Hi, we want to sell a tensegrity rolling robot to university labs: six stiff bars held apart by a net of 24 ropes, no bar touching another, that rolls by changing its shape. Groups who study gaits and control lose a year building their own, and two of them want ours this spring. They must be able to set and log the length of every rope separately. Plan on five robots a year.

It works on hard, level, dry lab floors. It has to tip itself onto the next face and be back in shape within 10 s, and take 20,000 such landings. Nothing may trail from it, and a charge should give 20 minutes of work. The labs' chargers take 7.4 V packs through XT60 and balance plugs. One person carries it, so 9 kg at most, and parked it must fit a 1.25 m cube whichever way it lies. Cameras track it by 13 mm reflective balls with M2.5 threads; each bar needs at least five, in a pattern the user can change. If the radio link drops, the drives must halt, and a stop sent by radio must take their power off. A dead battery mustn't leave us with ropes to untangle.

We have about €6,000 a robot for parts and outside work. A small prototype machine shop will make it. There's no money for moulds, and one technician builds and repairs them all, so a failed drive has to come out without taking the net apart.

## Design

**1. Tipping sets the winches, landing sets the structure**

To roll, the frame leans until its centre of mass passes an edge of the triangle it rests on. My estimates for one step, still to be tested:

- up to 115 mm of rope on the busiest winch
- 0.7 N m at the drum, friction included
- about 110 N in a rope at landing
- up to 2.3 kN on a cap that strikes the floor, which bends a bar by up to 34 N m

A bar's share of the mass is about 1.3 kg, so that blow jolts whatever is clamped to it at about 1,800 m/s² (2,300 / 1.3).

**2. Bars of 975 mm**

The bars lie in three pairs, 445 to 465 mm apart, close to half their length. The furthest cap edge is about 553 mm from the middle (√(477² + 279²)), so the parked frame fits a 1.11 m sphere. Bars of 1.1 m would use up the whole 1.25 m.

**3. Four winches near the middle of each bar**

Every rope needs its own length, so there are 24 winches. Each bar end winds two ropes and anchors two, in the same pattern at all twelve ends, so one hub design serves everywhere.

Winches at the ends would need no rope inside the bar. But a servo reaches nearly 60 mm from the axis, beside a cap of 30 mm radius, just where the floor strikes. I put the servos in pairs nearer the middle and run the ropes through the bore.

**4. The drum hangs inside the tube**

- **Servo.** A bought bus servo gives 2 N m stalled, 0.8 N m rated and 60 rpm unloaded, with a multi-turn encoder. At five robots a year, a gearmotor of our own would not fit the budget.
- **Drum.** It is 15.2 mm across for 0.8 mm rope, which puts the rope's centre at 8 mm radius, on a circle of 20 rope diameters. It pulls 100 N at rated torque (0.8 / 0.008). A 20 mm drum would pull 77 N, short of the 88 N that 0.7 N m stands for.
- **Speed and travel.** At 215°/s the rope runs at 30 mm/s, so 115 mm takes 3.8 s. The range is ±135 mm, all in one layer.
- **Bearings.** The long spool's drum sits 25.5 mm below the servo's face. Hung on the servo's shaft, 125 N at the current limit would bend it by 3.2 N m. Each spool therefore has a 6701 and a 684 bearing of its own, and the spline only drives.
- **Cup.** Each spool turns in a cup whose bore stands 0.4 mm over the wound rope. Between the cup's two windows, a slack 0.8 mm rope has no room to cross itself or leave the drum, even without power.

The inner spool of each pair is longer, so its rope passes below the body of the outer one's cup.

**5. A spring in every rope**

Plain wire rope would turn a small winding error into a large change of tension, and pass on each landing as a shock. An extension spring of 4.6 N/mm makes a 1 mm error cost 4.6 N. Stretched 4 mm over its free length, it holds 44 N (26 + 4 × 4.6). It takes no set up to 133 N.

**6. Sheaves turn the ropes out of the bar**

The ropes turn through 114° or 146° at the hub. Over a plain eye with friction of 0.2, the larger turn would cut 100 N to 60 N. Ball-bearing sheaves of 18 mm pitch diameter avoid that. Their worst load is 239 N (2 × 125 × sin 73°), against 430 N static.

Beyond the sheave, an eyelet with an 8 mm bell radius guides the rope when the frame is out of shape. Separate nylon caps take the floor and unscrew when worn.

**7. Aluminium tube, one slot per drive**

The tube is 6061-T6, 31.75 mm across with a 0.9 mm wall. Six weigh about 1.3 kg before slotting. Steel of the same size would add 2.4 kg and break the 9 kg limit. Carbon would save about 0.5 kg, but we do not need that saving and the budget prefers stock tube.

Buckling does not decide: compression reaches 559 N with every rope at 125 N, against 8.6 kN for the plain tube. Bending at the drives does. Two round holes for the cups would leave a 6.8 mm web between them. One slot of 20.2 × 47.2 mm has straight flanks instead, and its round ends locate the cups and so the bracket. I estimate 170 MPa at the flanks in the hardest landing, against 240 MPa yield. That leaves out fatigue: the bar rings after each blow, so the flanks' life over 20,000 landings still has to be worked out. If it falls short, the tube needs a thicker wall.

**8. Six separate power supplies**

One large pack would need wires across gaps that change by 100 mm and more. Each bar instead has its own two-cell 1 Ah pack, radio board and XT30 isolator. The XT60 and balance plugs hang free for the charger.

Servos are limited to 1.3 A. Their leads would allow 1.5 A each, but a winch would then pull 144 N (1.5 / 2.6 × 2 / 0.008), 11 N more than its spring takes without set. At 1.3 A it pulls 125 N and still holds the 110 N of a landing, which a pull test has to confirm. Labs will write their own control software, so the radio board has to refuse any command to raise this limit, a rule that isn't in the model yet. Two servos on one lead draw 2.6 A, and its plugs and fuse are rated for 3 A.

A lost link halts the winches with power on. A radio stop, a flat battery or a hung controller cuts the servo rail.

Someone whose hand is caught between two bars may be out of reach of the computer, so each bar also has a red 12 mm stop button on its holder. It trips a latch that cuts the servo rail without the controller, and the board passes the stop to the other five bars by radio. The latch holds until the XT30 is unplugged. A landing throws the button's 0.8 g against its switch with about 1.4 N (0.0008 × 1,800), and the switch needs 2.5 N.

**9. Patterns the cameras can tell apart**

Three nylon blocks clamp to each bar, with holes on a 5 mm grid. Users tap a hole M2.5 and move a ball. The first layout has 42 balls, six to nine on a bar.

**Making five a year**

- **Tubes:** sawn, routed, flanks deburred, painted.
- **Drive brackets:** milled 6061. The cup seats and servo pockets are cut in one set-up, because the pocket's far wall sets each servo over its spool. Inside corners are rounded for the cutter.
- **Clamp caps and saddles:** milled 6061, drilled in a jig.
- **Spools, cups, eyelets:** turned 6061, to be hard anodised where steel rope runs; the model still has them plain.
- **Battery plates:** laser-cut 6061, then drilled and countersunk.
- **Pads, lead bushes, radio boards:** foam and rubber sheet cut by laser; FR4 boards etched and reflowed.
- **Hubs, caps, holders, bases, marker blocks:** PA12 powder prints. They need no mould, and the sloping rope passages cost nothing extra. Cavities stay open so that powder comes out.
- **Bought:** servos, spline hubs, bearings, sheaves, springs, ropes, grips, batteries, connectors, stop buttons, markers.

**Assembly and service**

1. Press the spline hub into each spool and the bearings onto it, slide it into its cup and wind on its rope.
2. Set the bracket on the tube, draw the ropes along the bore, push in the cups and key them with set screws. Close the clamps at 0.25 N m.
3. Plug on the servos, let each centre on its spline, then tighten its two screws.
4. Fit eyelets and sheaves to the hubs, lay the ropes over, and glue and pin the hubs to the tube.
5. Clamp on the power unit and marker blocks, and plug in the leads.
6. Hold six bars in a fixture, hook in the springs and even out the ropes in several passes.
7. Screw on the caps and store the drums' zeros.

To change a servo, slacken its rope with the neighbouring winches, pull the plugs and undo two screws from outside. The cup, bracket and net stay in place.

**Check against the brief**

- **24 ropes set and logged separately:** met for the length wound on each drum. The springs' stretch is not measured on board; the cameras give the whole span.
- **Nothing trailing:** met, each bar carries its own pack and radio.
- **No bar touching another:** met at rest, where the closest two bars' axes are about 205 mm apart. I estimate 39 mm at the closest point of the step, to be tested.
- **Next face and back in shape in 10 s:** planned at 8 s, to be tested. I have worked out only the step over the edge between two parallel bars' feet. Other edges need gaits of their own.
- **20,000 landings:** to be tested, once the tube's fatigue is worked out. One cap can strike hard as the frame sags after tipping.
- **20 minutes a charge:** to be tested. Holding 44 N takes about 0.46 A a servo (0.35 / 2 × 2.6), or 31 minutes with the board's 0.1 A. All four at rated torque would last only 14. Work that averages over 2.9 A a bar (1 Ah × 60 / 20, less 0.1 A for the board) needs a larger pack.
- **9 kg:** estimated at 7 to 8 kg, to be weighed.
- **1.25 m cube:** met, 1.11 m.
- **Chargers:** met, each 7.4 V pack has an XT60 and a balance plug.
- **Five markers a bar, movable:** met, at least six.
- **Link loss and radio stop:** provided for on the board, to be tested. Bars that close to 39 mm can trap a hand, so no robot goes to a lab until the stop button on each bar has been tested too. Three of the buttons face into the frame, but any one of the others cuts all six bars while the radio works. With the link down the other five bars only halt, and each needs its own button pressed. Whether the frame then slackens enough to free the hand has to be tested.
- **Ropes after a dead battery:** to be tested. The cups are there to hold them on, but a slack turn might bulge into a window, and the cups would then need narrower ones. There is no brake, so the frame may sag. The encoders then give each drum's angle and the cameras settle the turns.
- **Drive out without opening the net:** met for a failed servo. A worn spool or cup also needs the grip of its own rope opened.
- **€6,000:** not costed; the parts and outside work must be priced before release. Stock tube, bought servos, mould-free prints and shared hubs and brackets serve it.
- **Hard, level, dry floors:** not shown. The lean relies on caps that don't slide, so their grip has to be measured; if it is too low, they need rubber soles.
- **Two groups this spring:** open until delivery times and the technician's hours are planned.

design.py (build123d, millimetres) builds the pieces and their assembly, and ends with product, the parts list, where each made piece names the folder of its shop programs. Its other words: bodies: what moves as one, the first standing still; joins: how the copies of a body hold; joints: a tree, each at 0 in the pose drawn; flexible: thin and springy; couples: gears, screws, belts and cables; rocks: how it rocks; cables: drawn only; order: each copy with the way it comes from, and how far; show: about six seconds of the product at work; yearly: how many are made in a year; spec: the ratings, loads, sizes and flows of such a product; drives: what moves each axis; tolerances: datums, sizes and fits that matter, by piece. Part 1 of 2:

FILE: design.py
"""Six-bar tensegrity rolling robot: six struts float in 24 sprung ropes, each wound by a servo winch of its own."""

from collections import defaultdict
from math import asin, atan2, cos, degrees, hypot, radians, sin, sqrt, tan

from build123d import *


UP = (Align.CENTER, Align.CENTER, Align.MIN)
DOWN = (Align.CENTER, Align.CENTER, Align.MAX)
X, Y, Z = Vector(1, 0, 0), Vector(0, 1, 0), Vector(0, 0, 1)
SIDES = (1, -1)

# Tube. A strut's own frame: x along the tube, z toward its servos.
TUBE_D = 31.75
TUBE_WALL = 0.9
TUBE_R = TUBE_D / 2
NODE_X = 447  # from the strut's middle to the outer face of a hub's flange
CUP_SLOT_W = 20.2  # a drive's two cups stand in the round ends of one slot, and so locate their bracket
PIN_D, PIN_L = 2, 6  # clocks each hub on its tube

# Hub and cap. A node's own frame: z out of the tube from the flange's outer face, x away from the robot's middle.
FLANGE_D, FLANGE_T = 60, 4
NECK_D, NECK_L = 42, 9
HUB_D, HUB_H, HUB_WALL, HUB_BORE = 54, 19, 2, 9
RIB_W, RIB_H, ANCHOR_RIB_R = 12, 24, 16  # one rib for each rope
SOCKET_END, HUB_FLOOR = 5, 8  # where the tube stops, and the floor above it
GLUE_GAP = 0.2
LEAD_IN, EDGE = 0.5, 0.3  # chamfers on printed and on machined pieces
PIN_Z = -FLANGE_T - NECK_L / 2
TUBE_L = 2 * (NODE_X + SOCKET_END)
CAP_SKIRT, DOME_H, CAP_EDGE_R = 30, 10.5, 3
CAP_CROWN, CAP_PLAY = 4, 0.25
DOME_R = (FLANGE_D**2 / 4 + DOME_H**2) / (2 * DOME_H)
DOME_CENTRE = CAP_SKIRT + DOME_H - DOME_R
STEEP, FLAT = 45, 117  # bearings of the ropes round a node
OUTLET_AT, ANCHOR_AT = (STEEP, -FLAT), (-STEEP, FLAT)
WAYS, THROAT_Z = {STEEP: (34, 24.5), FLAT: (66, 23.5)}, 18  # a rope's slope to the tube, and the radius and height of its eyelet's throat
NOTCH_W, NOTCH_H = 11, 21.5
CAP_SCREW_Z, CAP_SCREW_SPREAD, SPOT_DEPTH = 5, 17, 0.3
CAP_SCREW_AT = [side * bearing + way * CAP_SCREW_SPREAD for bearing in (STEEP, FLAT) for side in SIDES for way in SIDES]
# An eyelet stands in its rope's line. The rope meets its bell, of 20 rope diameters, only while the frame is out of round.
EYELET_D, EYELET_BORE, EYELET_BEND, EYELET_BELL, EYELET_LAND = 7, 1.6, 8, 5.5, 1
# Each winch rope turns out of the tube on a sheave of 22 rope diameters, in a slot too close for the rope to drop beside it.
SHEAVE_D, SHEAVE_W, SHEAVE_PITCH_R, SHEAVE_HUB_D, SHEAVE_HUB_W = 20, 4, 9, 7, 4.8
SHEAVE_SLOT, SHEAVE_BACK, AXLE_D, AXLE_L = 5, 11, 5, 10  # the rope leaves the sheave this far behind the throat

# Screws. The metric ones are set with medium threadlocker
TAPPING_D, TAPPING_PILOT, TAPPING_CLEAR, TAPPING_HEAD = 2.2, 1.7, 2.5, 4.2
TAPPING_LONG, TAPPING_SHORT = 9.5, 6.5
M3, M3_CORE, M3_CLEAR, M3_SINK = 3, 2.5, 3.4, 6.72
M25, M25_CLEAR, M25_HEAD, M25_RECESS = 2.5, 2.9, (4.7, 1.4), (6, 1.5)  # button head and its counterbore: across and high

# Tendon: anchor rope, grip, spring, grip, winch rope. Its frame: z along the rope from the anchor's ball.
ROPE_D = 0.8  # stainless; the winch ropes are of the soft 7x19 lay
BALL_D, BALL_BACK = 4, 4.2  # the anchor's ball, and how far behind the throat it sits
GRIP_D, GRIP_L, GRIP_GAP = 8, 18, 2.5
GRIP_Z = {"Short anchor rope": 48, "Anchor rope": 59, "Long anchor rope": 76}  # from the ball to the first grip
# The ropes whose springs sit nearer or further than usual, by the strut that anchors and the strut that winds them
ODD_ANCHORS = {**dict.fromkeys([("top", "front"), ("front", "bottom"), ("top", "right")], "Short anchor rope"),
               **dict.fromkeys([("left", "rear"), ("left", "top"), ("front", "left"), ("top", "left"), ("rear", "bottom"), ("bottom", "right")], "Long anchor rope")}
# The ropes whose spare end is left in a loop, and that loop's length; negative if it hangs down
SPARE_LOOPS = {("front", "left"): 27, ("front", "top"): 20, ("bottom", "left"): 22, ("right", "rear"): 27, ("left", "top"): -34, ("top", "front"): -32,
               ("top", "rear"): -20, ("top", "right"): -18, ("right", "bottom"): -24, ("bottom", "right"): -30, ("rear", "bottom"): -27}
SPRING_D, SPRING_L, SPRING_WIRE, SPRING_COILS = 9, 78, 1.6, 35
SPRING_FREE, SPRING_RATE, SPRING_INITIAL = 74, 4.6, 26  # close wound: mm over its hooks, N/mm, and N of initial tension. 44 N as fitted, no set up to 133 N
EYE_W, EYE_L, EYE_CORNER = SPRING_D - 2 * SPRING_WIRE - ROPE_D, 2.3, (SPRING_WIRE + ROPE_D) / 2  # the anchor rope's eye round the spring's hook
SWING_Z = BALL_BACK + EYELET_BELL / 2  # the anchor rope bends in its eyelet's bell

# Clamp cap, and the half that it closes on
CLAMP_W, CLAMP_R, CLAMP_EAR, CLAMP_EAR_T, CLAMP_SCREW_Y = 8, 19, 26.5, 4.5, 23
SPLIT = 0.5  # half the gap across which a clamp's screws draw; they are tightened to 0.25 N m, and the gap stays open
CLAMP_FILLET, FILLET = 1.7, 2.2  # inside corners

# Drive bracket
BRACKET_L, BODY_W, DECK_Z = 78, 40, 22
FRAME_L, FRAME_WALL, FRAME_TOP = 67, 3, 35
RELIEF_L, RELIEF_W, RELIEF_Z = 64, 36, 16.2
LEDGE_Y, LEDGE_Z = -11.5, 11.5  # the relief stays shallow under the set screws
END_POCKET_W, END_POCKET_Z, RIB_GAP = 6.5, 33, (-6.5, 22, 13)  # the frame's ends and its rib are hollowed
LOCK_Z = 15  # the set screw that keys each cup
WINDOW_W, WINDOW_H, WINDOW_Z = 18, 9, 27.5
RING_D, RING_BORE, RING_Y = 20, 13, -33
SERVO_PITCH = 27
POCKET_PLAY = 0.15
BRACKET_CLAMP_X = (BRACKET_L - CLAMP_W) / 2

# Servo, cup, bearings and spool. A winch's frame: z = 0 is the servo's gear face, on the shaft.
SERVO_W, SERVO_L, SERVO_Y, SERVO_R = 20, 40, 10, 2.5
CASE_H, COVER_H, IDLER_D, IDLER_H = 24, 10, 6, 3.5
SERVO_SCREWS, SERVO_TAP = [(side * 5, 6.5) for side in SIDES], 6  # x and z of the tapped holes in its far end
SERVO_SOCKET, BACK_SOCKET_Y = (8, 28), 12  # y and z of the bus socket in each flank, and y of the one in its back
JOURNAL_D, JOURNAL_L = 8, 8
SPLINE_D, SPLINE_ROOT, SPLINE_TEETH, SPLINE_L = 5.9, 5.4, 25, 4.5  # standard 25T servo spline
SPLINE_PLAY, SPLINE_DEPTH = 0.04, 4.8  # the spline only drives: the spool has its own bearing at each end
SPLINE_HUB_D, SPLINE_HUB_TIGHT = 8, 0.04  # the bought 25T hub, knurled, and pressed into the spool as deep as the spline
BEARING_BORE, BEARING_D, BEARING_W = 12, 18, 4  # 6701 ball bearing, which locates the spool
TAIL_BORE, TAIL_D, TAIL_W = 4, 9, 4  # 684 ball bearing, free to slide in the cup's nose
SHOULDER_D, SHOULDER_L, SPOOL_NECK_D, TAIL_SHOULDER_D, TAIL_GAP = 13.6, 1.5, 11, 5.4, 0.5
DRUM_D, DRUM_W, CHEEK_D, CHEEK_T = 15.2, 8, 17.2, 1  # 20 rope diameters; 7.3 turns go on in one layer
DRUM_Z = {"Short spool": -10, "Long spool": -21.5}  # upper edge of the drum; the long one's rope passes under the short one's cup
SPOOL_BORE, SPOOL_BORE_IN, ROPE_HOLE_D, STOP_HOLE_D = 5.3, 3, 1.2, 2.6  # the rope's swaged stop sits in the drum's cross hole
CUPS = {"Short spool": "Short cup", "Long spool": "Long cup"}
CUP_SEAT_D, CUP_PLAY, CUP_FLANGE_D, CUP_FLANGE_T, CUP_FLOOR, CUP_NOSE_D = 20, 0.03, 22, 1, 1.2, 11.4
CUP_BORE = DRUM_D + 3 * ROPE_D  # keeps a slack rope on its drum: no turn can cross another or pass a cheek
CUP_WINDOW_W, CUP_WINDOW_R, CUP_WINDOW_AT = 6, 7, (60, 240)  # open to the cup's end, so that the rope lies in it on the way into the tube
LOCK_L, DOG_D, DOG_L = 10, 2, 1.75  # ISO 4028 M3
WIND_R, WIND_TURNS = (DRUM_D + ROPE_D) / 2 + 0.05, 4.25
WINCH_RANGE = 960  # 135 mm of rope each way, from 1.6 to 6.9 turns on the drum
WINCH_SPEED = 215  # the servo's 60 rpm, less the 40 % that the rated torque takes

# Power module. Its frame: x along the tube, z toward the battery, y toward the holder.
SADDLE_W = 38
FOOT_SCREW_Y, FOOT_TAP, FOOT_DRILL = 14.5, 6, 8.5
SHORT = dict(foot=21, clamp_x=44, length=96, aside=(0, 0, 0))  # crosswise and fore-and-aft struts
TALL = dict(foot=46, clamp_x=25, length=160, aside=(0, 10.5, -10))  # uprights: the holder stands aside on its base, clear of the clamps
PLATE_T, PLATE_BACK, PLATE_R = 3.04, -20, 2
PLATE_WINDOW, STRAP_SLOT = (20, 20), (22, 3.2)
BATTERY, CREASES = (60, 30, 20), (6.7, 13.3)
PAD_L, PAD_T = 66, 3
STRAP_W, TIE_W, STRAP_T = 20, 5, 1
HOLDER_L, HOLDER_TOP, HOLDER_BACK, HOLDER_FRONT = 48, -18.5, 16.5, 34.5
HOLDER_WALL, HOLDER_ROOF = 2, 1.5  # the plate or base that it stands on is its floor
HOLDER_SCREWS, HOLDER_BOSS, PILOT_DEPTH = [(side * 13, 31) for side in SIDES], (6, 5, 9), 7.5
LID_T, LID_LIP, LID_GROOVE, LID_PLAY = 1.2, 1, 1, 0.3  # the lid slides into the holder's back, and the floor shuts it in
BASE_PLAY, BASE_HALF, BASE_CHEEK, BASE_LEDGE, BASE_R = 0.3, 18.5, -17, 3, 1.5  # the base fills the room between an upright's clamps, astride the tube
BASE_WINDOW = (23, 14)
BOARD, BOARD_R, BOARD_Y, BOARD_Z = (43, 37, 1.6), 1, 21, 2
BOARD_HOLES, BOARD_HOLE_D, POST_D = [(-18.5, 15.5), (18.5, 15.5), (-18.5, -15.5)], TAPPING_CLEAR, 5.4
LAMP, SIGHT_HOLE_D = (-7.5, -12.4), 2  # the status lamp on the board, and the hole that it is seen through
BUTTON_AT, BUTTON_HOLE_D, BUTTON_BODY, BUTTON_STEM = (16, 8), 4.5, (6, 6, 3.5), (3.5, 17)  # the stop switch on the board; its stem, across and high, passes through the holder's face
BUTTON_CAP, BUTTON_CAP_Z = (12, 5.5), HOLDER_FRONT - BOARD_Y + 0.6  # the face lies close under the cap and stops a hard push
SOCKET_X, SOCKET_MOUTH, SOCKET = 10, BOARD[1] / 2 + 1, (10, 4.6, 8)  # JST EH side-entry socket, three poles
SUPPLY_PITCH, SUPPLY_Y, SUPPLY_HOLE_D = 4.8, 14, 1.55  # where the battery's wires are soldered in
PLUG, PLUG_IN = (8, 3.2, 7), 4  # JST EH housing, and how deep it sits
XT60 = dict(w=15.6, t=8, length=16, nose=7.5, pitch=7.2, pin=3.5)  # XT60 connector
XT30 = dict(w=10.2, t=5.2, length=10.5, nose=5.5, pitch=5, pin=2)  # XT30 connector
XT_WALL, XT_GRIP = 0.6, 0.4  # the shroud round the nose, and the depth of the finger grips
BALANCE_PLUG, BALANCE_BOOT = (10, 4.5, 8), (6, 3.5, 15)  # JST XH housing, and the boot that tapers to its wires
LEAD_D, WIRE_D, COAX_D = 3, 2.2, 1.13
CHARGE_WIRE_D, BALANCE_WIRE_D = 2.6, 1.1
RADIO_AT, RADIO_JACK = (7.9, -8), (12.3, -2, 2.2)  # the radio module on the board, and its U.FL jack
ANTENNA = (35, 9, 0.2)  # stuck inside the holder's face, 15 mm from the tube and the plate
TAG, TAG_BORE = (38, 11, 0.3), 6  # the paper flag on a battery's lead
BUSH, BUSH_HOLE_D, WIRE_RISE = (9.4, 8, 3), 2.4, 5.5  # glued round the battery's wires, which arch over the board

# Marker block
BLOCK, BLOCK_EAR, GRID, GRID_N, GRID_HOLE_D = 40, 26.5, 5, 7, 2
BLOCK_H, GRID_DEPTH, STUD_L = 43, 6, 5  # over the two grids, so that a stud of two diameters stops short of the tube
BLOCK_SCREW = (13, 23)
FRONT_EAR_T, BACK_EAR_T = 3, 6
BLOCK_LAND, BLOCK_ROOM, BLOCK_WAIST = 3.5, (29.4, BLOCK_H - 2 * STUD_L), (36, 15)  # it grips on a land at each end, and is hollow between them
STALK_L, STALK_AF, MARKER_D = 13, 4, 13
TAPE_W, TAPE_T = 26, 0.2

# The frame, stood upright on two domes: each strut's middle, its x and z, and which way its z looks from the robot's middle.
SPLAY, RISE, SKEW = 1.7, 1.3, 0.7
FOOT_X = NODE_X + DOME_CENTRE
UPRIGHT_Z = DOME_R + FOOT_X * cos(radians(SPLAY))
FRAME = {
    "left": (Pos(-224, 0, UPRIGHT_Z) * Rot(0, -SPLAY, 0) * Plane((0, 0, 0), Z, -X).location, 1),
    "right": (Pos(224, 0, UPRIGHT_Z) * Rot(0, SPLAY, 0) * Plane((0, 0, 0), -Z, X).location, 1),
    "front": (Plane((5, -222, 461), -X, Y).location, -1),
    "rear": (Plane((0, 222, 492), -X, -Y).location, -1),
    "top": (Plane((0, 0, 713), Y, -Z).location, -1),
    "bottom": (Pos(-12, 0, 248) * Rot(RISE, 0, SKEW) * Plane((0, 0, 0), -Y, Z).location, -1),
}
TUBES = {"Cross tube": (0, 150), "Left tube": (-59, 85), "Right tube": (-7, 85), "Bottom tube": (30, 150)}  # the power module's place, and the drives' distance from it
# Each strut's tube, its power module, that module's y and z in the strut's frame, and the end at which the battery's leads leave.
FIT_OUT = {
    "left": ("Left tube", TALL, Y, -Z, -1),
    "right": ("Right tube", TALL, Y, -Z, 1),
    "front": ("Cross tube", SHORT, -Z, -Y, 1),
    "rear": ("Cross tube", SHORT, Z, -Y, -1),
    "top": ("Cross tube", SHORT, Z, -Y, -1),
    "bottom": ("Bottom tube", SHORT, Z, -Y, 1),
}
# In the module's frame: the way of the battery's charge lead, whose last point is the root of its XT60 plug; where that plug points, and its wide side.
CHARGE_LEADS = {
    "left": ([(-58, 0, 65), (-88, -4, 55), (-107, -6, 48)], (-1, -0.2, -0.35), Z),
    "right": ([(52, 0, 70), (80, 0, 87), (96, 0, 90), (104, 0, 90), (119, 0, 87)], (1, 0, -0.3), (0, 1, 1.2)),
    "front": ([(44, 0, 52), (54, 0, 70), (59, 0, 84), (60, 0, 91), (62, 3, 100)], (0.15, 0.7, 1), -X),
    "rear": ([(-40, 0, 37), (-50, 0, 36), (-76, -10, 29), (-85, -28, 8), (-66, -35, -8), (-12, -35, -12), (5, -32, -32), (-9, -20, -50)], (-1, 0.2, 0.2), -Z),
    "top": ([(-44, 18, 49), (-58, 44, 18), (-60, 46, -26), (-60, 60, -40), (-60, 78, -37)], (0, 1, 0.28), Z),
    "bottom": ([(43, 16, 38), (48, 36, 46), (54, 30, 58), (56, 9, 60)], (0, -1, 0.05), -Z),
}
# Likewise the battery's balance lead
BALANCE_LEADS = {
    "left": ([(-42, -8, 65), (-57, -8, 75)], (-1, 0, 0), Z),
    "right": ([(50, -9, 65), (69, -26, 54)], (1, -0.3, -0.7), Y),
    "front": ([(46, -6, 44), (63, -4, 50)], (1, 0, 0.5), (0, 1, 0.6)),
    "rear": ([(-52, -10, 33), (-78, -20, 25)], (-0.25, -1, 0.1), X),
    "top": ([(-46, -19, 36)], (-0.15, -1, -0.08), (1, 0, 1)),
    "bottom": ([(44, -6, 40)], (1, -0.2, 0.1), Z),
}
BALANCE_Y = -8  # where it leaves the battery
# The supply lead lies close behind the module, with an XT30 pair as the isolator: y at which it leaves the battery, its way, the pair, and its way on to the holder
SHORT["supply"] = (-12, [(38, -20, 37), (30, -28, 37)], (0, -24, 5), [(0, -14, -20), (0, 21, -28)])
TALL["supply"] = (10, [(37, 18, 62), (24, 40, 56)], (0, 52, -2), [(0, 56, -29), (0, 48, -38)])
# The leads that carry a flag: at which point of their way, and where it points
TAGS = {"right": (2, (0.3, 0.3, -1)), "front": (2, (-1, 0, 0.25)), "rear": (0, (-0.1, 1, 0.2))}
# The ways of the two bus leads, from the holder toward the drives at the strut's +x and -x ends, in the module's frame
BUS_LEADS = {
    "left": ([(-14, 30, -46), (-32, 12, -51)], [(-2, 42, -44), (-12, 44, -58), (-6, 36, -73), (12, 22, -68), (34, 10, -52)]),
    "right": ([(-16, 32, -41), (-36, 16, -47)], [(14, 42, -41), (30, 40, -42), (42, 20, -46)]),
    "front": ([(-12, 25, -33), (-16, 20, -46), (-26, 9, -46), (-50, -19, -29), (-80, -45, -7), (-106, -50, -3)], [(3, 26, -35), (-6, 19, -47), (3, 5, -49), (31, -19, -31), (68, -45, -7), (104, -50, -3)]),
    "rear": ([(13, 31, -30), (25, 39, -23), (40, 42, -10), (88, 49, -6)], [(-3, 25, -38), (-5, 32, -50), (-20, 42, -41), (-92, 50, -15)]),
    "top": ([(18, 28, -31), (34, 36, -28), (96, 49, -10)], [(-18, 28, -31), (-34, 36, -28), (-60, 52, -18), (-96, 50, -10)]),
    "bottom": ([(17, 28, -29), (34, 36, -25), (96, 49, -10)], [(-17, 28, -29), (-34, 36, -22), (-96, 49, -10)]),
}
# The bight of the link lead between a drive's servos, from their sockets: outward along the tube, across, and away from it
LINK_LOOP = [(6, 0, 24), (40, 0, 30), (68, 0, 15)]
ODD_LOOPS = {
    ("left", 1): [(-6, 14, 19), (24, 32, 12), (56, 18, 20)], ("left", -1): [(8, 0, 24), (48, 0, 36), (70, 0, 28)],
    ("right", 1): [(6, 0, 36), (32, 0, 52), (45, 0, 34)], ("right", -1): [(2, 0, 21), (42, 0, 28), (70, 0, 8)],
    **{("front", end): [(6, -14, 22), (38, -22, 26), (62, -16, 12)] for end in SIDES},
    **{("rear", end): [(6, -8, 22), (38, -14, 26), (62, -10, 12)] for end in SIDES},
    ("top", -1): [(-21, 9, 17), (-24, 24, 6), (-8, 36, -11), (26, 63, -25), (54, 36, -29)], ("top", 1): [(4, -12, 58), (32, -14, 108), (60, -10, 52)],
}
MARKERS = {
    "left": [(252, 110, [(0, 0, 0), (270, 3, -2)]), (-235, 90, [(0, -1, -3), (90, 2, 2)]), (-300, 115, [(0, 3, 1), (270, 3, 2), (90, 2, -2)])],
    "right": [(-289, 85, [(0, -1, 1), (90, 1, -2)]), (-188, 65, [(0, 2, -2), (90, 2, -2)]), (187, 105, [(0, 2, 1), (270, -3, -2)])],
    "front": [(283, 195, [(0, 3, 1), (270, 0, -2), (90, -3, -2)]), (-257, 225, [(0, 3, 2), (180, 2, -3), (270, -3, -2)]), (-406, 180, [(0, 1, 2), (90, 3, -2), (270, 3, 2)])],
    "rear": [(-386, 15, [(0, 3, -3), (90, -1, -2), (270, 2, -2)]), (-225, 0, [(90, 1, 2), (180, 0, 0)]), (290, 0, [(180, -2, 1), (270, 1, -2)])],
    "top": [(-300, 195, [(270, -3, 2), (0, -3, -2)]), (230, 180, [(90, 2, -2), (180, 0, 0)]), (380, 180, [(0, -3, -1), (180, 1, 1)])],
    "bottom": [(245, 20, [(270, -1, 2), (90, -2, -2), (0, -2, -2)]), (-190, 0, [(90, -3, -2), (180, 0, 0)]), (-300, -15, [(90, 3, -2), (180, 1, 0)])],
}
TAPES = [("left", 285, "Tape band"), ("left", -333, "Tape band"), ("right", 339, "Tape band"), ("front", 324, "Black tape band"), ("front", -307, "Black tape band"), ("bottom", 290, "Black tape band")]


def polar(radius, angle):
    return radius * cos(radians(angle)), radius * sin(radians(angle))


def radial(bearing, radius, z):
    """A place on a node whose z points outward."""
    return Rot(0, 0, bearing) * Pos(radius, 0, z) * Rot(0, 90, 0)


def rope_way(bearing):
    """A place on a node at an eyelet's throat, whose z runs out along the rope."""
    slope, radius = WAYS[abs(bearing)]
    return Rot(0, 0, bearing) * Pos(radius, 0, THROAT_Z) * Rot(0, 180 - slope, 0)


def sheave_place(bearing):
    """A place on a node in the middle of a sheave: z is its axle, and the rope leaves it at +x."""
    return rope_way(bearing) * Pos(SHEAVE_PITCH_R, 0, -SHEAVE_BACK) * Rot(90, 0, 0) * Rot(0, 0, 180)


def drive_places(tube):
    middle, distance = TUBES[tube]
    return [middle + end * distance for end in SIDES]


def spline_points(play=0.0):
    return [polar((SPLINE_ROOT if k % 2 else SPLINE_D) / 2 - play, 180 * k / SPLINE_TEETH) for k in range(2 * SPLINE_TEETH)]


def plate_windows(module):
    return [side * x for x in ((27,) if module is SHORT else (42, 66)) for side in SIDES]


# ---------------------------------------------------------------- made pieces


def make_tube(tube):
    with BuildPart() as part:
        with BuildSketch(Plane.YZ):
            Circle(TUBE_R)
            Circle(TUBE_R - TUBE_WALL, mode=Mode.SUBTRACT)
        extrude(amount=TUBE_L / 2, both=True)
        # The tube bends under its drives at each landing, so the slots' flanks are straight and deburred
        with BuildSketch(), Locations(*[(x, 0) for x in drive_places(tube)]):
            SlotCenterToCenter(SERVO_PITCH, CUP_SLOT_W)
        extrude(amount=TUBE_D, mode=Mode.SUBTRACT)
        with Locations(*[(end * (NODE_X + PIN_Z), 0) for end in SIDES]):
            Cylinder(PIN_D / 2, TUBE_D, align=UP, mode=Mode.SUBTRACT)
    return part.part


def make_hub():
    mouth, socket, room, bore = -FLANGE_T - NECK_L, TUBE_R + GLUE_GAP, HUB_D / 2 - HUB_WALL, HUB_BORE / 2
    seat_r, ball_r = (EYELET_D + GLUE_GAP) / 2, BALL_D / 2 / cos(radians(30))
    sheaves = [sheave_place(bearing) for bearing in OUTLET_AT]
    with BuildPart() as part:
        # A rib for each rope, with round cheeks for the high sheave
        with BuildSketch(Plane.XY.offset(HUB_FLOOR)):
            for bearing in (*OUTLET_AT, *ANCHOR_AT):
                with Locations(Rot(0, 0, bearing) * Pos(ANCHOR_RIB_R * (bearing in ANCHOR_AT), 0)):
                    Rectangle(HUB_D, RIB_W, align=(Align.MIN, Align.CENTER))
            Circle(HUB_D / 2, mode=Mode.INTERSECT)
        extrude(amount=RIB_H - HUB_FLOOR)
        with Locations(sheaves[0]):
            Cylinder(SHEAVE_D / 2 + 1, RIB_W)
        Cylinder(bore, 2 * RIB_H, align=UP, mode=Mode.SUBTRACT)
        with BuildSketch(Plane.XZ) as section:
            Polygon((socket, mouth), (NECK_D / 2, mouth), (NECK_D / 2, -FLANGE_T), (FLANGE_D / 2, -FLANGE_T), (FLANGE_D / 2, 0), (HUB_D / 2, 0), (HUB_D / 2, HUB_H),
                    (room, HUB_H), (room, HUB_FLOOR), (bore, HUB_FLOOR), (bore, SOCKET_END), (socket, SOCKET_END), align=None)
            broken = [(socket, mouth), (NECK_D / 2, mouth), (FLANGE_D / 2, -FLANGE_T), (HUB_D / 2, HUB_H), (bore, SOCKET_END)]
            chamfer([section.vertices().sort_by_distance(corner)[0] for corner in broken], LEAD_IN)
        revolve(axis=Axis.Z)
        # A slot for each sheave, open at the top, and its axle's hole, which ends in a shoulder
        for bearing, sheave in zip(OUTLET_AT, sheaves):
            with BuildSketch(Plane(sheave.position, Z, Plane(sheave).z_dir)):
                SlotCenterPoint((RIB_H / 2, 0), (0, 0), SHEAVE_D + 1)
            extrude(amount=SHEAVE_SLOT / 2, both=True, mode=Mode.SUBTRACT)
            with Locations(sheave * Pos(0, 0, -AXLE_L / 2)):
                Cylinder((AXLE_D + GLUE_GAP) / 2, HUB_D, align=UP, mode=Mode.SUBTRACT)
                Cylinder(AXLE_D / 2 - 0.5, RIB_W - AXLE_L, align=DOWN, mode=Mode.SUBTRACT)
            with Locations(rope_way(bearing)):
                Cylinder(EYELET_BORE, SHEAVE_BACK, align=DOWN, mode=Mode.SUBTRACT)
        with Locations(Rot(0, 0, OUTLET_AT[1]) * Pos(socket / 2, 0, SOCKET_END)):  # the low sheave's slot runs through the floor
            Box(socket, SHEAVE_SLOT, HUB_FLOOR - SOCKET_END, align=UP, mode=Mode.SUBTRACT)
        # Seats for the four eyelets, flared beyond them
        with Locations(*[rope_way(bearing) for bearing in (*OUTLET_AT, *ANCHOR_AT)]):
            with Locations((0, 0, -EYELET_LAND)):
                Cylinder(seat_r, EYELET_LAND + EYELET_BELL, align=UP, mode=Mode.SUBTRACT)
            with Locations((0, 0, EYELET_BELL)):
                Cone(seat_r, seat_r + 3, 8, align=UP, mode=Mode.SUBTRACT)
        # Seats for the two anchor balls
        with Locations(*[rope_way(bearing) * Pos(0, 0, -BALL_BACK) for bearing in ANCHOR_AT]):
            Cylinder(ball_r, 10, align=DOWN, mode=Mode.SUBTRACT)
            Cone(ball_r, 1, (ball_r - 1) * sqrt(3), align=UP, mode=Mode.SUBTRACT)
            Cylinder(1, BALL_BACK, align=UP, mode=Mode.SUBTRACT)
        with Locations(*[radial(bearing, HUB_D / 2, CAP_SCREW_Z) for bearing in CAP_SCREW_AT]):
            Cylinder(TAPPING_PILOT / 2, 8, align=DOWN, mode=Mode.SUBTRACT)
        with Locations(radial(0, 0, PIN_Z)):
            Cylinder(PIN_D / 2 + GLUE_GAP / 2, NECK_D + 2, mode=Mode.SUBTRACT)
    return part.part


def make_cap():
    rim, bore, room = FLANGE_D / 2, HUB_D / 2 + CAP_PLAY, HUB_D / 2 - 2
    inner_r = DOME_R - CAP_CROWN
    eaves = DOME_CENTRE + sqrt(inner_r**2 - room**2)
    with BuildPart() as part:
        with BuildSketch(Plane.XZ) as section:
            with BuildLine():
                Polyline((room, eaves), (room, RIB_H + CAP_PLAY), (bore, RIB_H + CAP_PLAY), (bore, LEAD_IN), (bore + LEAD_IN, 0), (rim, 0), (rim, CAP_SKIRT))
                RadiusArc((rim, CAP_SKIRT), (0, DOME_CENTRE + DOME_R), -DOME_R)
                Line((0, DOME_CENTRE + DOME_R), (0, DOME_CENTRE + inner_r))
                RadiusArc((0, DOME_CENTRE + inner_r), (room, eaves), inner_r)
            make_face()
            fillet(section.vertices().sort_by_distance((rim, CAP_SKIRT))[0], CAP_EDGE_R)
        revolve(axis=Axis.Z)
        for bearing in (*OUTLET_AT, *ANCHOR_AT):
            with BuildSketch(Plane(radial(bearing, room, 0))):
                SlotOverall(2 * NOTCH_H, NOTCH_W)
            extrude(amount=rim, mode=Mode.SUBTRACT)
        with Locations(*[radial(bearing, rim - SPOT_DEPTH, CAP_SCREW_Z) for bearing in CAP_SCREW_AT]):
            Cylinder(TAPPING_HEAD / 2 + 0.3, 1, align=UP, mode=Mode.SUBTRACT)
            Cylinder(TAPPING_CLEAR / 2, rim - room, align=DOWN, mode=Mode.SUBTRACT)
    return part.part


def make_eyelet():
    """z = 0 is its throat, where the bell begins."""
    bore, rim = EYELET_BORE / 2, EYELET_D / 2
    lip = (bore + EYELET_BEND - sqrt(EYELET_BEND**2 - EYELET_BELL**2), EYELET_BELL)
    with BuildPart() as part:
        with BuildSketch(Plane.XZ):
            with BuildLine():
                Polyline(lip, (rim, EYELET_BELL), (rim, EDGE - EYELET_LAND), (rim - EDGE, -EYELET_LAND), (bore + EDGE, -EYELET_LAND), (bore, EDGE - EYELET_LAND), (bore, 0))
                RadiusArc((bore, 0), lip, EYELET_BEND)
            make_face()
        revolve(axis=Axis.Z)
    return part.part


def bracket_flange():
    with BuildSketch() as sketch:
        Rectangle(BRACKET_L, 2 * CLAMP_EAR)
        with Locations((0, RING_Y)):
            Circle(RING_D / 2)
        fillet([v for v in sketch.vertices() if abs(v.X) < RING_D and abs(v.Y + CLAMP_EAR) < 0.01], FILLET)
    return sketch.sketch


def bracket_frame():
    with BuildSketch() as sketch:
        with Locations((0, SERVO_Y)):
            Rectangle(FRAME_L, SERVO_L + 2 * FRAME_WALL)
    return sketch.sketch


def servo_pockets():
    """Each servo is screwed against the far wall, so the play lies at the near one."""
    with BuildSketch() as sketch:
        with Locations(*[(side * SERVO_PITCH / 2, SERVO_Y - POCKET_PLAY) for side in SIDES]):
            RectangleRounded(SERVO_W + 2 * POCKET_PLAY, SERVO_L + 2 * POCKET_PLAY, FILLET)
    return sketch.sketch


def rib_gap():
    near, far, width = RIB_GAP
    with BuildSketch() as sketch:
        with Locations((0, (near + far) / 2)):
            SlotOverall(far - near, width, rotation=90)
    return sketch.sketch


def bracket_relief(near=-RELIEF_W / 2):
    with BuildSketch() as sketch:
        with Locations((0, (near + RELIEF_W / 2) / 2)):
            RectangleRounded(RELIEF_L, RELIEF_W / 2 - near, END_POCKET_W / 2)
    return sketch.sketch


def end_pockets():
    with BuildSketch() as sketch:
        with Locations(*[(side * (RELIEF_L - END_POCKET_W) / 2, (LEDGE_Y + RELIEF_W / 2) / 2) for side in SIDES]):
            SlotOverall(RELIEF_W / 2 - LEDGE_Y, END_POCKET_W, rotation=90)
    return sketch.sketch


def servo_screw_places():
    """In the bracket's frame: on the far wall's outside, z pointing away from it."""
    wall = SERVO_Y + SERVO_L / 2 + FRAME_WALL
    return [Pos(side * SERVO_PITCH / 2 + x, wall, DECK_Z + z) * Rot(-90, 0, 0) for side in SIDES for x, z in SERVO_SCREWS]


def bracket_windows():
    with BuildSketch() as sketch:
        with Locations(*[(side * SERVO_PITCH / 2, WINDOW_Z) for side in SIDES]):
            RectangleRounded(WINDOW_W, WINDOW_H, FILLET)
    return sketch.sketch


def make_drive_bracket():
    flange, frame, pockets, gap, windows = bracket_flange(), bracket_frame(), servo_pockets(), rib_gap(), bracket_windows()
    hollows = [(bracket_relief(), LEDGE_Z), (bracket_relief(LEDGE_Y), RELIEF_Z), (end_pockets(), END_POCKET_Z)]
    shafts = [(side * SERVO_PITCH / 2, 0) for side in SIDES]
    with BuildPart() as part:
        extrude(Pos(0, 0, SPLIT) * flange, CLAMP_EAR_T, dir=Z)
        with Locations((0, 0, SPLIT)):
            Box(BRACKET_L, BODY_W, DECK_Z - SPLIT, align=UP)
        extrude(Pos(0, 0, DECK_Z) * frame, FRAME_TOP - DECK_Z, dir=Z)
        extrude(Pos(0, 0, DECK_Z) * pockets, FRAME_TOP, dir=Z, mode=Mode.SUBTRACT)
        extrude(Pos(0, 0, DECK_Z) * gap, FRAME_TOP, dir=Z, mode=Mode.SUBTRACT)
        extrude(Plane.XZ * windows, SERVO_L / 2, dir=-Y, mode=Mode.SUBTRACT)
        for hollow, height in hollows:
            extrude(hollow, height, dir=Z, mode=Mode.SUBTRACT)
        Cylinder(TUBE_R, BRACKET_L, rotation=(0, 90, 0), mode=Mode.SUBTRACT)
        # Seats for the cups, H7, which go in from the servos' side
        with Locations((0, 0, DECK_Z - CUP_FLANGE_T)), Locations(*shafts):
            Cylinder(CUP_FLANGE_D / 2 + 0.1, FRAME_TOP, align=UP, mode=Mode.SUBTRACT)
            Cylinder(CUP_SEAT_D / 2, DECK_Z, align=DOWN, mode=Mode.SUBTRACT)
            Cone(CUP_SEAT_D / 2, CUP_SEAT_D / 2 + EDGE, EDGE, align=DOWN, mode=Mode.SUBTRACT)
        with Locations(*shafts), Locations(radial(-90, BODY_W / 2, LOCK_Z)):
            Cylinder(M3 / 2, BODY_W / 2, align=DOWN, mode=Mode.SUBTRACT)
        # The servos' screws have play in their holes, so that each servo centres on its spool before they are tightened
        with Locations(*servo_screw_places()):
            CounterBoreHole(M25_CLEAR / 2, M25_RECESS[0] / 2, M25_RECESS[1], FRAME_WALL + 1)
        with GridLocations(2 * BRACKET_CLAMP_X, 2 * CLAMP_SCREW_Y, 2, 2):
            Cylinder(M3 / 2, SPLIT + CLAMP_EAR_T, align=UP, mode=Mode.SUBTRACT)
        with Locations((0, RING_Y)):
            Cylinder(RING_BORE / 2, SPLIT + CLAMP_EAR_T, align=UP, mode=Mode.SUBTRACT)
    return part.part


def clamp_section(foot=None):
    """A half clamp seen along the tube: a ring, or a block out to its foot."""
    with BuildSketch() as sketch:
        if foot:
            RectangleRounded(SADDLE_W, 2 * foot, 1)
        else:
            Circle(CLAMP_R)
        Rectangle(2 * CLAMP_EAR, 2 * (SPLIT + CLAMP_EAR_T))
        Circle(TUBE_R, mode=Mode.SUBTRACT)
        split(bisect_by=Plane.XZ.offset(-SPLIT), keep=Keep.BOTTOM)
        fillet([v for v in sketch.vertices() if abs(v.Y - SPLIT - CLAMP_EAR_T) < 0.01 and abs(v.X) < CLAMP_SCREW_Y], CLAMP_FILLET)
        if foot == TALL["foot"]:
            with Locations((0, (foot + CLAMP_R) / 2)):
                RectangleRounded(SADDLE_W / 2, foot - CLAMP_R - 8, 3, mode=Mode.SUBTRACT)
    return sketch.sketch


def make_clamp_cap():
    section = clamp_section()
    with BuildPart() as part:
        extrude(Plane.YZ * section, CLAMP_W / 2, both=True)
        with Locations(*[(0, side * CLAMP_SCREW_Y) for side in SIDES]):
            Cylinder(M3_CLEAR / 2, CLAMP_R, align=UP, mode=Mode.SUBTRACT)
    return part.part


def make_saddle(module):
    section = clamp_section(module["foot"])
    with BuildPart() as part:
        extrude(Plane.YZ * section, CLAMP_W / 2, both=True)
        with Locations(*[(0, side * CLAMP_SCREW_Y) for side in SIDES]):
            Cylinder(M3 / 2, CLAMP_R, align=UP, mode=Mode.SUBTRACT)
        with Locations(*[(0, side * FOOT_SCREW_Y, module["foot"]) for side in SIDES]):
            Cylinder(M3 / 2, FOOT_TAP, align=DOWN, mode=Mode.SUBTRACT)
            Cylinder(M3_CORE / 2, FOOT_DRILL, align=DOWN, mode=Mode.SUBTRACT)
    return part.part


def tail_z(spool):
    """The upper face of a spool's tail bearing, and of its cup's floor."""
    return DRUM_Z[spool] - DRUM_W - CHEEK_T - TAIL_GAP


def rope_hole_z(spool):
    return DRUM_Z[spool] - DRUM_W + STOP_HOLE_D / 2 + 0.1


def make_spool(spool):
    top, bottom, tail = DRUM_Z[spool], DRUM_Z[spool] - DRUM_W, tail_z(spool)
    with BuildPart() as part:
        with BuildSketch(Plane.XZ):
            Polygon((0, 0), (BEARING_BORE / 2 - EDGE, 0), (BEARING_BORE / 2, -EDGE), (BEARING_BORE / 2, -BEARING_W), (SHOULDER_D / 2, -BEARING_W), (SHOULDER_D / 2, -BEARING_W - SHOULDER_L),
                    (SPOOL_NECK_D / 2, -BEARING_W - SHOULDER_L), (SPOOL_NECK_D / 2, top + CHEEK_T), (CHEEK_D / 2, top + CHEEK_T), (CHEEK_D / 2, top), (DRUM_D / 2, top),
                    (DRUM_D / 2, bottom), (CHEEK_D / 2, bottom), (CHEEK_D / 2, bottom - CHEEK_T), (TAIL_SHOULDER_D / 2, bottom - CHEEK_T), (TAIL_SHOULDER_D / 2, tail),
                    (TAIL_BORE / 2, tail), (TAIL_BORE / 2, tail - TAIL_W + EDGE), (TAIL_BORE / 2 - EDGE, tail - TAIL_W), (0, tail - TAIL_W), align=None)
        revolve(axis=Axis.Z)
        Cylinder(SPOOL_BORE / 2, SPOOL_BORE_IN - top, align=DOWN, mode=Mode.SUBTRACT)
        Cylinder(SPLINE_HUB_D / 2, SPLINE_DEPTH, align=DOWN, mode=Mode.SUBTRACT)
        Cone(SPLINE_HUB_D / 2, SPLINE_HUB_D / 2 + EDGE, EDGE, align=DOWN, mode=Mode.SUBTRACT)
        with Locations(radial(0, 0, rope_hole_z(spool))):
            Cylinder(ROPE_HOLE_D / 2, CHEEK_D / 2, align=UP, mode=Mode.SUBTRACT)
            Cylinder(STOP_HOLE_D / 2, CHEEK_D / 2, align=DOWN, mode=Mode.SUBTRACT)
            Cone(STOP_HOLE_D / 2, 0, 0.3 * STOP_HOLE_D, align=UP, mode=Mode.SUBTRACT)
    return part.part


def cup_outline(spool):
    """Radius and z along the outside of a spool's cup, from its nose to its flange."""
    nose, floor, body = tail_z(spool) - TAIL_W, tail_z(spool) - CUP_FLOOR, (CUP_SEAT_D - CUP_PLAY) / 2
    return [(CUP_NOSE_D / 2 - EDGE, nose), (CUP_NOSE_D / 2, nose + EDGE), (CUP_NOSE_D / 2, floor), (body - LEAD_IN, floor), (body, floor + LEAD_IN),
            (body, -CUP_FLANGE_T), (CUP_FLANGE_D / 2, -CUP_FLANGE_T), (CUP_FLANGE_D / 2, 0)]


def cup_windows():
    with BuildSketch() as sketch:
        with Locations(*[Rot(0, 0, bearing) * Pos(CUP_WINDOW_R, 0) for bearing in CUP_WINDOW_AT]):
            RectangleRounded(CUP_WINDOW_R, CUP_WINDOW_W, CLAMP_FILLET, align=(Align.MIN, Align.CENTER))
    return sketch.sketch


def make_cup(spool):
    outline, windows, tail = cup_outline(spool), cup_windows(), tail_z(spool)
    with BuildPart() as part:
        with BuildSketch(Plane.XZ):
            Polygon(*outline, (BEARING_D / 2 + EDGE, 0), (BEARING_D / 2, -EDGE), (BEARING_D / 2, -BEARING_W), (CUP_BORE / 2, -BEARING_W), (CUP_BORE / 2, tail),
                    (TAIL_D / 2 + EDGE, tail), (TAIL_D / 2, tail - EDGE), (TAIL_D / 2, tail - TAIL_W), align=None)
        revolve(axis=Axis.Z)
        extrude(Pos(0, 0, DRUM_Z[spool]) * windows, 2 * DRUM_W, dir=-Z, mode=Mode.SUBTRACT)
        with Locations(radial(-90, 0, LOCK_Z - DECK_Z)):
            Cylinder(DOG_D / 2 + 0.05, CUP_SEAT_D, align=UP, mode=Mode.SUBTRACT)
    return part.part


def plate_outline(module):
    strap_y = BATTERY[1] / 2
    with BuildSketch() as sketch:
        with Locations((0, (PLATE_BACK + HOLDER_FRONT) / 2)):
            RectangleRounded(module["length"], HOLDER_FRONT - PLATE_BACK, PLATE_R)
        with Locations((0, strap_y + STRAP_SLOT[1] / 2 - 0.5)):
            SlotOverall(STRAP_SLOT[0] + STRAP_SLOT[1], STRAP_SLOT[1], mode=Mode.SUBTRACT)
        with Locations((0, PLATE_BACK)):
            RectangleRounded(STRAP_SLOT[0] + 2, 2 * (0.5 - strap_y - PLATE_BACK), 1.5, mode=Mode.SUBTRACT)
        with Locations(*[(x, 0) for x in plate_windows(module)]):
            RectangleRounded(*PLATE_WINDOW, 3, mode=Mode.SUBTRACT)
    return sketch.sketch


def make_battery_plate(module):
    outline = plate_outline(module)
    with BuildPart() as part:
        extrude(outline, PLATE_T, dir=Z)
        with Locations((0, 0, PLATE_T)):
            with GridLocations(2 * module["clamp_x"], 2 * FOOT_SCREW_Y, 2, 2):
                CounterSinkHole(M3_CLEAR / 2, M3_SINK / 2, counter_sink_angle=90)
            with Locations(*HOLDER_SCREWS):
                Hole(TAPPING_CLEAR / 2)
    return part.part


def pad_outline():
    with BuildSketch() as sketch:
        RectangleRounded(PAD_L, BATTERY[1], 2)
    return sketch.sketch


def make_pad():
    outline = pad_outline()
    with BuildPart() as part:
        extrude(outline, PAD_T, dir=Z)
    return part.part


BOARD_PLANE = Plane((0, BOARD_Y, BOARD_Z), X, Y)
ROOM_L, ROOM_H = HOLDER_L - 2 * HOLDER_WALL, SHORT["foot"] - HOLDER_TOP - HOLDER_ROOF
FROM_BACK = (Align.CENTER, Align.MIN)


def make_holder():
    floor, inside, face = Plane.XY.offset(SHORT["foot"]), HOLDER_FRONT - HOLDER_WALL, BOARD_Y + BOARD[2]
    with BuildPart() as part:
        with BuildSketch(floor) as plan:
            with Locations((0, HOLDER_BACK)):
                Rectangle(HOLDER_L, HOLDER_FRONT - HOLDER_BACK, align=FROM_BACK)
            fillet(plan.vertices().group_by(Axis.Y)[-1], BASE_R)
        extrude(amount=-ROOM_H - HOLDER_ROOF)
        # The room for the board, and the grooves for its lid
        with BuildSketch(floor), Locations((0, HOLDER_BACK)):
            Rectangle(ROOM_L, inside - HOLDER_BACK, align=FROM_BACK)
            with Locations((0, LID_LIP)):
                Rectangle(ROOM_L + 2 * LID_GROOVE, LID_T + LID_PLAY, align=FROM_BACK)
        extrude(amount=-ROOM_H, mode=Mode.SUBTRACT)
        with Locations(BOARD_PLANE.offset(BOARD[2])), Locations(*BOARD_HOLES):
            Cylinder(POST_D / 2, inside - face, align=UP)
            Cylinder(TAPPING_PILOT / 2, TAPPING_SHORT, align=UP, mode=Mode.SUBTRACT)
        with Locations(BOARD_PLANE), Locations(LAMP):
            Cylinder(SIGHT_HOLE_D / 2, HOLDER_FRONT, align=UP, mode=Mode.SUBTRACT)
        with Locations(BOARD_PLANE), Locations(BUTTON_AT):
            Cylinder(BUTTON_HOLE_D / 2, HOLDER_FRONT, align=UP, mode=Mode.SUBTRACT)
        with Locations(floor), Locations(*HOLDER_SCREWS):
            Box(*HOLDER_BOSS, align=DOWN)
            Cylinder(TAPPING_PILOT / 2, PILOT_DEPTH, align=DOWN, mode=Mode.SUBTRACT)
        # Notches in the roof for the two bus sockets and the lead bush
        with BuildSketch(Plane.XY.offset(HOLDER_TOP)), Locations((0, HOLDER_BACK)):
            Rectangle(BUSH[0], inside - HOLDER_BACK, align=FROM_BACK)
            with GridLocations(2 * SOCKET_X, 0, 2, 1):
                Rectangle(SOCKET[0] + 0.6, face + SOCKET[1] + 0.4 - HOLDER_BACK, align=FROM_BACK)
        extrude(amount=HOLDER_ROOF, mode=Mode.SUBTRACT)
    return part.part


def make_holder_lid():
    # In the holder's frame. Its tongue closes the roof's notches behind the board
    with BuildPart() as part:
        with BuildSketch(Plane.XY.offset(SHORT["foot"])), Locations((0, HOLDER_BACK + LID_LIP)):
            Rectangle(ROOM_L + 2 * (LID_GROOVE - LID_PLAY), LID_T, align=FROM_BACK)
        extrude(amount=LID_PLAY - ROOM_H)
        chamfer(part.edges().group_by(Axis.Z)[0], EDGE)
        with BuildSketch(Plane.XY.offset(HOLDER_TOP)), Locations((0, HOLDER_BACK + LID_LIP)):
            Rectangle(2 * SOCKET_X + SOCKET[0], LID_T, align=FROM_BACK)
        extrude(amount=HOLDER_ROOF + LID_PLAY + EDGE)
        chamfer(part.edges().group_by(Axis.Z)[0], EDGE)
    return part.part

def make_holder_base():
    """In the tall module's frame: a block astride the tube, a ledge for the holder, and a windowed leg to the plate."""
    foot, aside = TALL["foot"], Vector(TALL["aside"])
    length, channel = 2 * (TALL["clamp_x"] - BASE_PLAY) - CLAMP_W, TUBE_R + BASE_PLAY
    back, top, ledge = HOLDER_BACK + aside.Y, HOLDER_TOP + aside.Z, SHORT["foot"] + aside.Z
    with BuildPart() as part:
        with BuildSketch(Plane.YZ) as section:
            Polygon((-BASE_HALF, BASE_CHEEK), (-channel, BASE_CHEEK), (-channel, 0), (channel, 0), (channel, top), (back, top), (back, ledge), (HOLDER_FRONT, ledge),
                    (HOLDER_FRONT, foot), (back, foot), (back, BASE_HALF), (-BASE_HALF, BASE_HALF), align=None)
            Circle(channel, mode=Mode.SUBTRACT)
            fillet(section.vertices().sort_by_distance((-BASE_HALF, BASE_HALF))[0], BASE_R)
            chamfer([section.vertices().sort_by_distance(corner)[0] for corner in ((-channel, BASE_CHEEK), (channel, top))], LEAD_IN)
        extrude(amount=length / 2, both=True)
        with BuildSketch(Plane.XY.offset(ledge)), Locations((0, aside.Y)):
            with Locations((0, HOLDER_BACK)):
                Rectangle(HOLDER_L, HOLDER_FRONT - HOLDER_BACK, align=FROM_BACK)
            with Locations(*HOLDER_SCREWS):
                Circle(TAPPING_CLEAR / 2, mode=Mode.SUBTRACT)
        extrude(amount=BASE_LEDGE)
        with BuildSketch(Plane.XZ), Locations((0, BASE_HALF)):
            Rectangle(*BASE_WINDOW, align=FROM_BACK)
        extrude(amount=-HOLDER_FRONT, mode=Mode.SUBTRACT)
        # Hollow behind the holder
        with BuildSketch(Plane.XZ.offset(-back)), Locations((0, (top + ledge) / 2)):
            RectangleRounded(length - 2 * HOLDER_WALL, ledge - top - 2 * HOLDER_WALL, BASE_R)
        extrude(amount=back - channel - HOLDER_WALL, mode=Mode.SUBTRACT)
        with Locations((0, 0, foot)), Locations(*HOLDER_SCREWS):
            Cylinder(TAPPING_PILOT / 2, PILOT_DEPTH, align=DOWN, mode=Mode.SUBTRACT)
    return part.part


def bush_outline():
    with BuildSketch() as sketch:
        with Locations((0, HOLDER_FRONT - HOLDER_WALL - BUSH[1] / 2)):
            Rectangle(*BUSH[:2])
        with Locations(*[(side * SUPPLY_PITCH / 2, BOARD_Y + BOARD[2] + WIRE_RISE) for side in SIDES]):
            Circle(BUSH_HOLE_D / 2, mode=Mode.SUBTRACT)
    return sketch.sketch


def make_lead_bush():
    outline = bush_outline()
    with BuildPart() as part:
        extrude(outline, BUSH[2], dir=Z)
    return part.part


def make_board():
    with BuildPart() as part:
        with BuildSketch():
            RectangleRounded(*BOARD[:2], BOARD_R)
            with Locations(*BOARD_HOLES):
                Circle(BOARD_HOLE_D / 2, mode=Mode.SUBTRACT)
            with Locations(*[(side * SUPPLY_PITCH / 2, SUPPLY_Y) for side in SIDES]):
                Circle(SUPPLY_HOLE_D / 2, mode=Mode.SUBTRACT)
        extrude(amount=BOARD[2])
    return part.part


def make_marker_half(ear_t, screw_hole_d):
    with BuildPart() as part:
        with BuildSketch(Plane.YZ):
            RectangleRounded(BLOCK, BLOCK_H, 1)
            Rectangle(2 * BLOCK_EAR, 2 * (SPLIT + ear_t))
            Circle(TUBE_R, mode=Mode.SUBTRACT)
        extrude(amount=BLOCK / 2, both=True)
        split(bisect_by=Plane.XY.offset(SPLIT))
        with BuildSketch(Plane.YZ):
            RectangleRounded(*BLOCK_ROOM, 2.5)
            RectangleRounded(*BLOCK_WAIST, 1)
        extrude(amount=BLOCK / 2 - BLOCK_LAND, both=True, mode=Mode.SUBTRACT)
        with Locations((0, 0, BLOCK_H / 2)):
            with GridLocations(GRID, GRID, GRID_N, GRID_N):
                Cylinder(GRID_HOLE_D / 2, GRID_DEPTH, align=DOWN, mode=Mode.SUBTRACT)
            with GridLocations(GRID, GRID, GRID_N, 3):
                Cylinder(GRID_HOLE_D / 2, 2 * GRID_DEPTH, align=DOWN, mode=Mode.SUBTRACT)
        with Locations(*[Rot(side * 90, 0, 0) * Pos(0, side * 2 * GRID, BLOCK / 2) for side in SIDES]), GridLocations(GRID, 0, GRID_N, 1):
            Cylinder(GRID_HOLE_D / 2, GRID_DEPTH, align=DOWN, mode=Mode.SUBTRACT)
        with GridLocations(2 * BLOCK_SCREW[0], 2 * BLOCK_SCREW[1], 2, 2):
            Cylinder(screw_hole_d / 2, SPLIT + ear_t, align=UP, mode=Mode.SUBTRACT)
    return part.part


def make_marker_front():
    return make_marker_half(FRONT_EAR_T, TAPPING_CLEAR)


def make_marker_back():
    return make_marker_half(BACK_EAR_T, TAPPING_PILOT)


def make_sleeve(outer_d, wall, length):
    with BuildPart() as part:
        with BuildSketch():
            Circle(outer_d / 2)
            Circle(outer_d / 2 - wall, mode=Mode.SUBTRACT)
        extrude(amount=length)
    return part.part


# ---------------------------------------------------------------- bought pieces


def make_spring():
    return make_sleeve(SPRING_D, SPRING_WIRE, SPRING_L)


def make_spline_hub():
    with BuildPart() as part:
        Cylinder((SPLINE_HUB_D + SPLINE_HUB_TIGHT) / 2, SPLINE_DEPTH, align=DOWN)
        chamfer(part.edges().filter_by(GeomType.CIRCLE), EDGE)
        with BuildSketch():
            Polygon(*spline_points(), align=None)
        extrude(amount=-SPLINE_DEPTH, mode=Mode.SUBTRACT)
    return part.part


def plug_section():
    """A keyed three-pole housing, seen from its wires."""
    with BuildSketch() as sketch:
        Rectangle(*PLUG[:2])
        with Locations((0, PLUG[1] / 2)):
            Rectangle(2, 0.8)
    return sketch.sketch


def servo_socket(side):
    """In the flank on that side, or in the back for 0."""
    return Plane((side * SERVO_W / 2, *SERVO_SOCKET), side * Y, side * X) if side else Plane((0, BACK_SOCKET_Y, CASE_H + COVER_H), Y, Z)


SERVO_END = Plane((0, SERVO_Y + SERVO_L / 2, 0), X, -Y)


def make_servo_case():
    with BuildPart() as part:
        with BuildSketch(), Locations((0, SERVO_Y)):
            RectangleRounded(SERVO_W, SERVO_L, SERVO_R)
        extrude(amount=CASE_H)
        Cylinder(BEARING_D / 2 - 1, 0.5, align=UP, mode=Mode.SUBTRACT)
        Cylinder(JOURNAL_D / 2, JOURNAL_L + 0.1, align=UP, mode=Mode.SUBTRACT)
        with Locations(SERVO_END), Locations(*SERVO_SCREWS):
            Cylinder(M25 / 2, SERVO_TAP, align=UP, mode=Mode.SUBTRACT)
    return part.part


def make_servo_cover():
    section = plug_section()
    with BuildPart() as part:
        with BuildSketch(Plane.XY.offset(CASE_H)), Locations((0, SERVO_Y)):
            RectangleRounded(SERVO_W, SERVO_L, SERVO_R)
        extrude(amount=COVER_H)
        chamfer(part.edges().group_by(Axis.Z)[-1], 0.8)
        with Locations((0, 0, CASE_H + COVER_H)):
            Cylinder(IDLER_D / 2, IDLER_H, align=UP)
            with Locations((0, SERVO_Y)), GridLocations(SERVO_W - 7, SERVO_L - 7, 2, 2):
                Cylinder(1.7, 2, align=DOWN, mode=Mode.SUBTRACT)
        for socket in map(servo_socket, (*SIDES, 0)):
            extrude(socket * section, PLUG_IN, dir=-socket.z_dir, mode=Mode.SUBTRACT)
    return part.part


def make_servo_output():
    with BuildPart() as part:
        Cylinder(JOURNAL_D / 2 - 0.03, JOURNAL_L, align=UP)
        with BuildSketch():
            Polygon(*spline_points(SPLINE_PLAY), align=None)
        extrude(amount=-SPLINE_L)
    return part.part


def make_inner_ring(bore, outside, width):
    section = (outside - bore) / 2
    with BuildPart() as part:
        Cylinder(bore / 2 + 0.32 * section, width, align=UP)
        Cylinder(bore / 2, width, align=UP, mode=Mode.SUBTRACT)
        with Locations((0, 0, width / 2)):
            Torus((bore + section) / 2, 0.32 * section + 0.03, mode=Mode.SUBTRACT)
    return part.part


def make_outer_ring(bore, outside, width):
    section = (outside - bore) / 2
    with BuildPart() as part:
        Cylinder(outside / 2, width, align=UP)
        Cylinder(bore / 2 + 0.32 * section + 0.05, width, align=UP, mode=Mode.SUBTRACT)
        with Locations((0, 0, width / 2)):
            Torus((bore + section) / 2, 0.32 * section)
        with Locations((0, 0, 0), (0, 0, width)):
            Cylinder(outside / 2 - 0.3 * section, 0.6, mode=Mode.SUBTRACT)
    return part.part


def make_sheave():
    root, rim, half = SHEAVE_PITCH_R - ROPE_D / 2 - 0.05, SHEAVE_D / 2, SHEAVE_W / 2
    side = [(SHEAVE_HUB_D / 2 + 0.05, half), (rim, half), (rim, half - 0.2), (root, ROPE_D / 2)]
    with BuildPart() as part:
        with BuildSketch(Plane.XZ):
            Polygon(*side, *[(r, -z) for r, z in side[::-1]], align=None)
        revolve(axis=Axis.Z)
    return part.part


def make_socket_screw(d, length, head_d, key):
    with BuildPart() as part:
        Cylinder(head_d / 2, d, align=UP)
        Cylinder(d / 2, length, align=DOWN)
        chamfer([part.edges().sort_by(Axis.Z)[k] for k in (0, -1)], d / 10)
        with BuildSketch(Plane.XY.offset(d)):
            RegularPolygon(key / 2, 6, major_radius=False)
        extrude(amount=-0.55 * d, mode=Mode.SUBTRACT)
    return part.part


def make_sunk_screw(d, length, head_d, key):
    with BuildPart() as part:
        Cone(d / 2, head_d / 2, (head_d - d) / 2, align=DOWN)
        Cylinder(d / 2, length, align=DOWN)
        with BuildSketch():
            RegularPolygon(key / 2, 6, major_radius=False)
        extrude(amount=-0.43 * d, mode=Mode.SUBTRACT)
    return part.part


def make_button_screw(d, length, head_d, head_h, key):
    with BuildPart() as part:
        with BuildSketch(Plane.XZ):
            with BuildLine():
                Polyline((0.4 * d, head_h), (0, head_h), (0, -length), (0.4 * d, -length), (d / 2, 0.1 * d - length), (d / 2, 0), (head_d / 2, 0), (head_d / 2, 0.15 * head_h))
                RadiusArc((0.4 * d, head_h), (head_d / 2, 0.15 * head_h), head_d / 2)
            make_face()
        revolve(axis=Axis.Z)
        with BuildSketch(Plane.XY.offset(head_h)):
            RegularPolygon(key / 2, 6, major_radius=False)
        extrude(amount=-0.35 * d, mode=Mode.SUBTRACT)
    return part.part


def make_lock_screw():
    """z = 0 is the shoulder behind its dog point."""
    with BuildPart() as part:
        Cylinder(M3 / 2, LOCK_L - DOG_L, align=UP)
        chamfer(part.edges().filter_by(GeomType.CIRCLE), EDGE)
        Cylinder(DOG_D / 2, DOG_L, align=DOWN)
        with BuildSketch(Plane.XY.offset(LOCK_L - DOG_L)):
            RegularPolygon(0.75, 6, major_radius=False)
        extrude(amount=-2, mode=Mode.SUBTRACT)
    return part.part


def make_tapping_screw(length):
    with BuildPart() as part:
        with BuildSketch(Plane.XZ):
            Polygon((0, -length), (0.2, -length), (TAPPING_D / 2, 1.8 - length), (TAPPING_D / 2, 0), (TAPPING_HEAD / 2, 0), (TAPPING_HEAD / 2, 1), (1.4, 1.8), (0, 1.8), align=None)
        revolve(axis=Axis.Z)
        with BuildSketch(Plane.XY.offset(1.8)):
            Rectangle(2.2, 0.5)
            Rectangle(0.5, 2.2)
        extrude(amount=-1, mode=Mode.SUBTRACT)
    return part.part


def make_dowel(d, length):
    with BuildPart() as part:
        Cylinder(d / 2, length, align=UP)
        chamfer(part.edges().filter_by(GeomType.CIRCLE), d / 10)
    return part.part


def make_anchor_rope(rope):
    eye_z, reach = GRIP_Z[rope] + GRIP_L + GRIP_GAP, EYE_W / 2 - EYE_CORNER
    with BuildSketch(Plane.YZ) as eye, Locations((0, eye_z)):
        Polygon((-reach, 0), (0, EYE_CORNER - EYE_L), (reach, 0), align=None)
        offset(amount=EYE_CORNER)
    with BuildPart() as part:
        with BuildSketch(Plane.XZ), Locations((0, eye_z + EYE_CORNER)):
            Circle(ROPE_D / 2 + 0.02)
        sweep(path=eye.sketch.wire())
        Cylinder(ROPE_D / 2, eye_z - EYE_L + 0.1, align=UP)
        Sphere(BALL_D / 2)
    return part.part


def make_grip():
    with BuildPart() as part:
        Cylinder(GRIP_D / 2, GRIP_L, align=UP)
        chamfer(part.edges().filter_by(GeomType.CIRCLE), 0.8)
        with BuildSketch():
            SlotOverall(3 * ROPE_D + 0.2, ROPE_D + 0.04, rotation=90)
        extrude(amount=GRIP_L, mode=Mode.SUBTRACT)
        # Two set screws, sunk in its side
        for z in (GRIP_L / 4, 3 * GRIP_L / 4):
            with Locations(radial(0, GRIP_D / 2, z)):
                Cylinder(2, 0.9, align=DOWN, mode=Mode.SUBTRACT)
            with BuildSketch(Plane(radial(0, GRIP_D / 2, z))):
                RegularPolygon(1, 6, major_radius=False)
            extrude(amount=-2.4, mode=Mode.SUBTRACT)
    return part.part


def make_battery():
    with BuildPart() as part:
        Box(*BATTERY, align=UP)
        fillet(part.edges(), 2)
        # Creases of the foil along its sides
        with Locations(*[(0, side * BATTERY[1] / 2, z) for side in SIDES for z in CREASES]):
            Box(BATTERY[0], 0.8, 0.8, rotation=(45, 0, 0), mode=Mode.SUBTRACT)
    return part.part


def make_antenna():
    with BuildPart() as part:
        Box(*ANTENNA, align=DOWN)
    return part.part
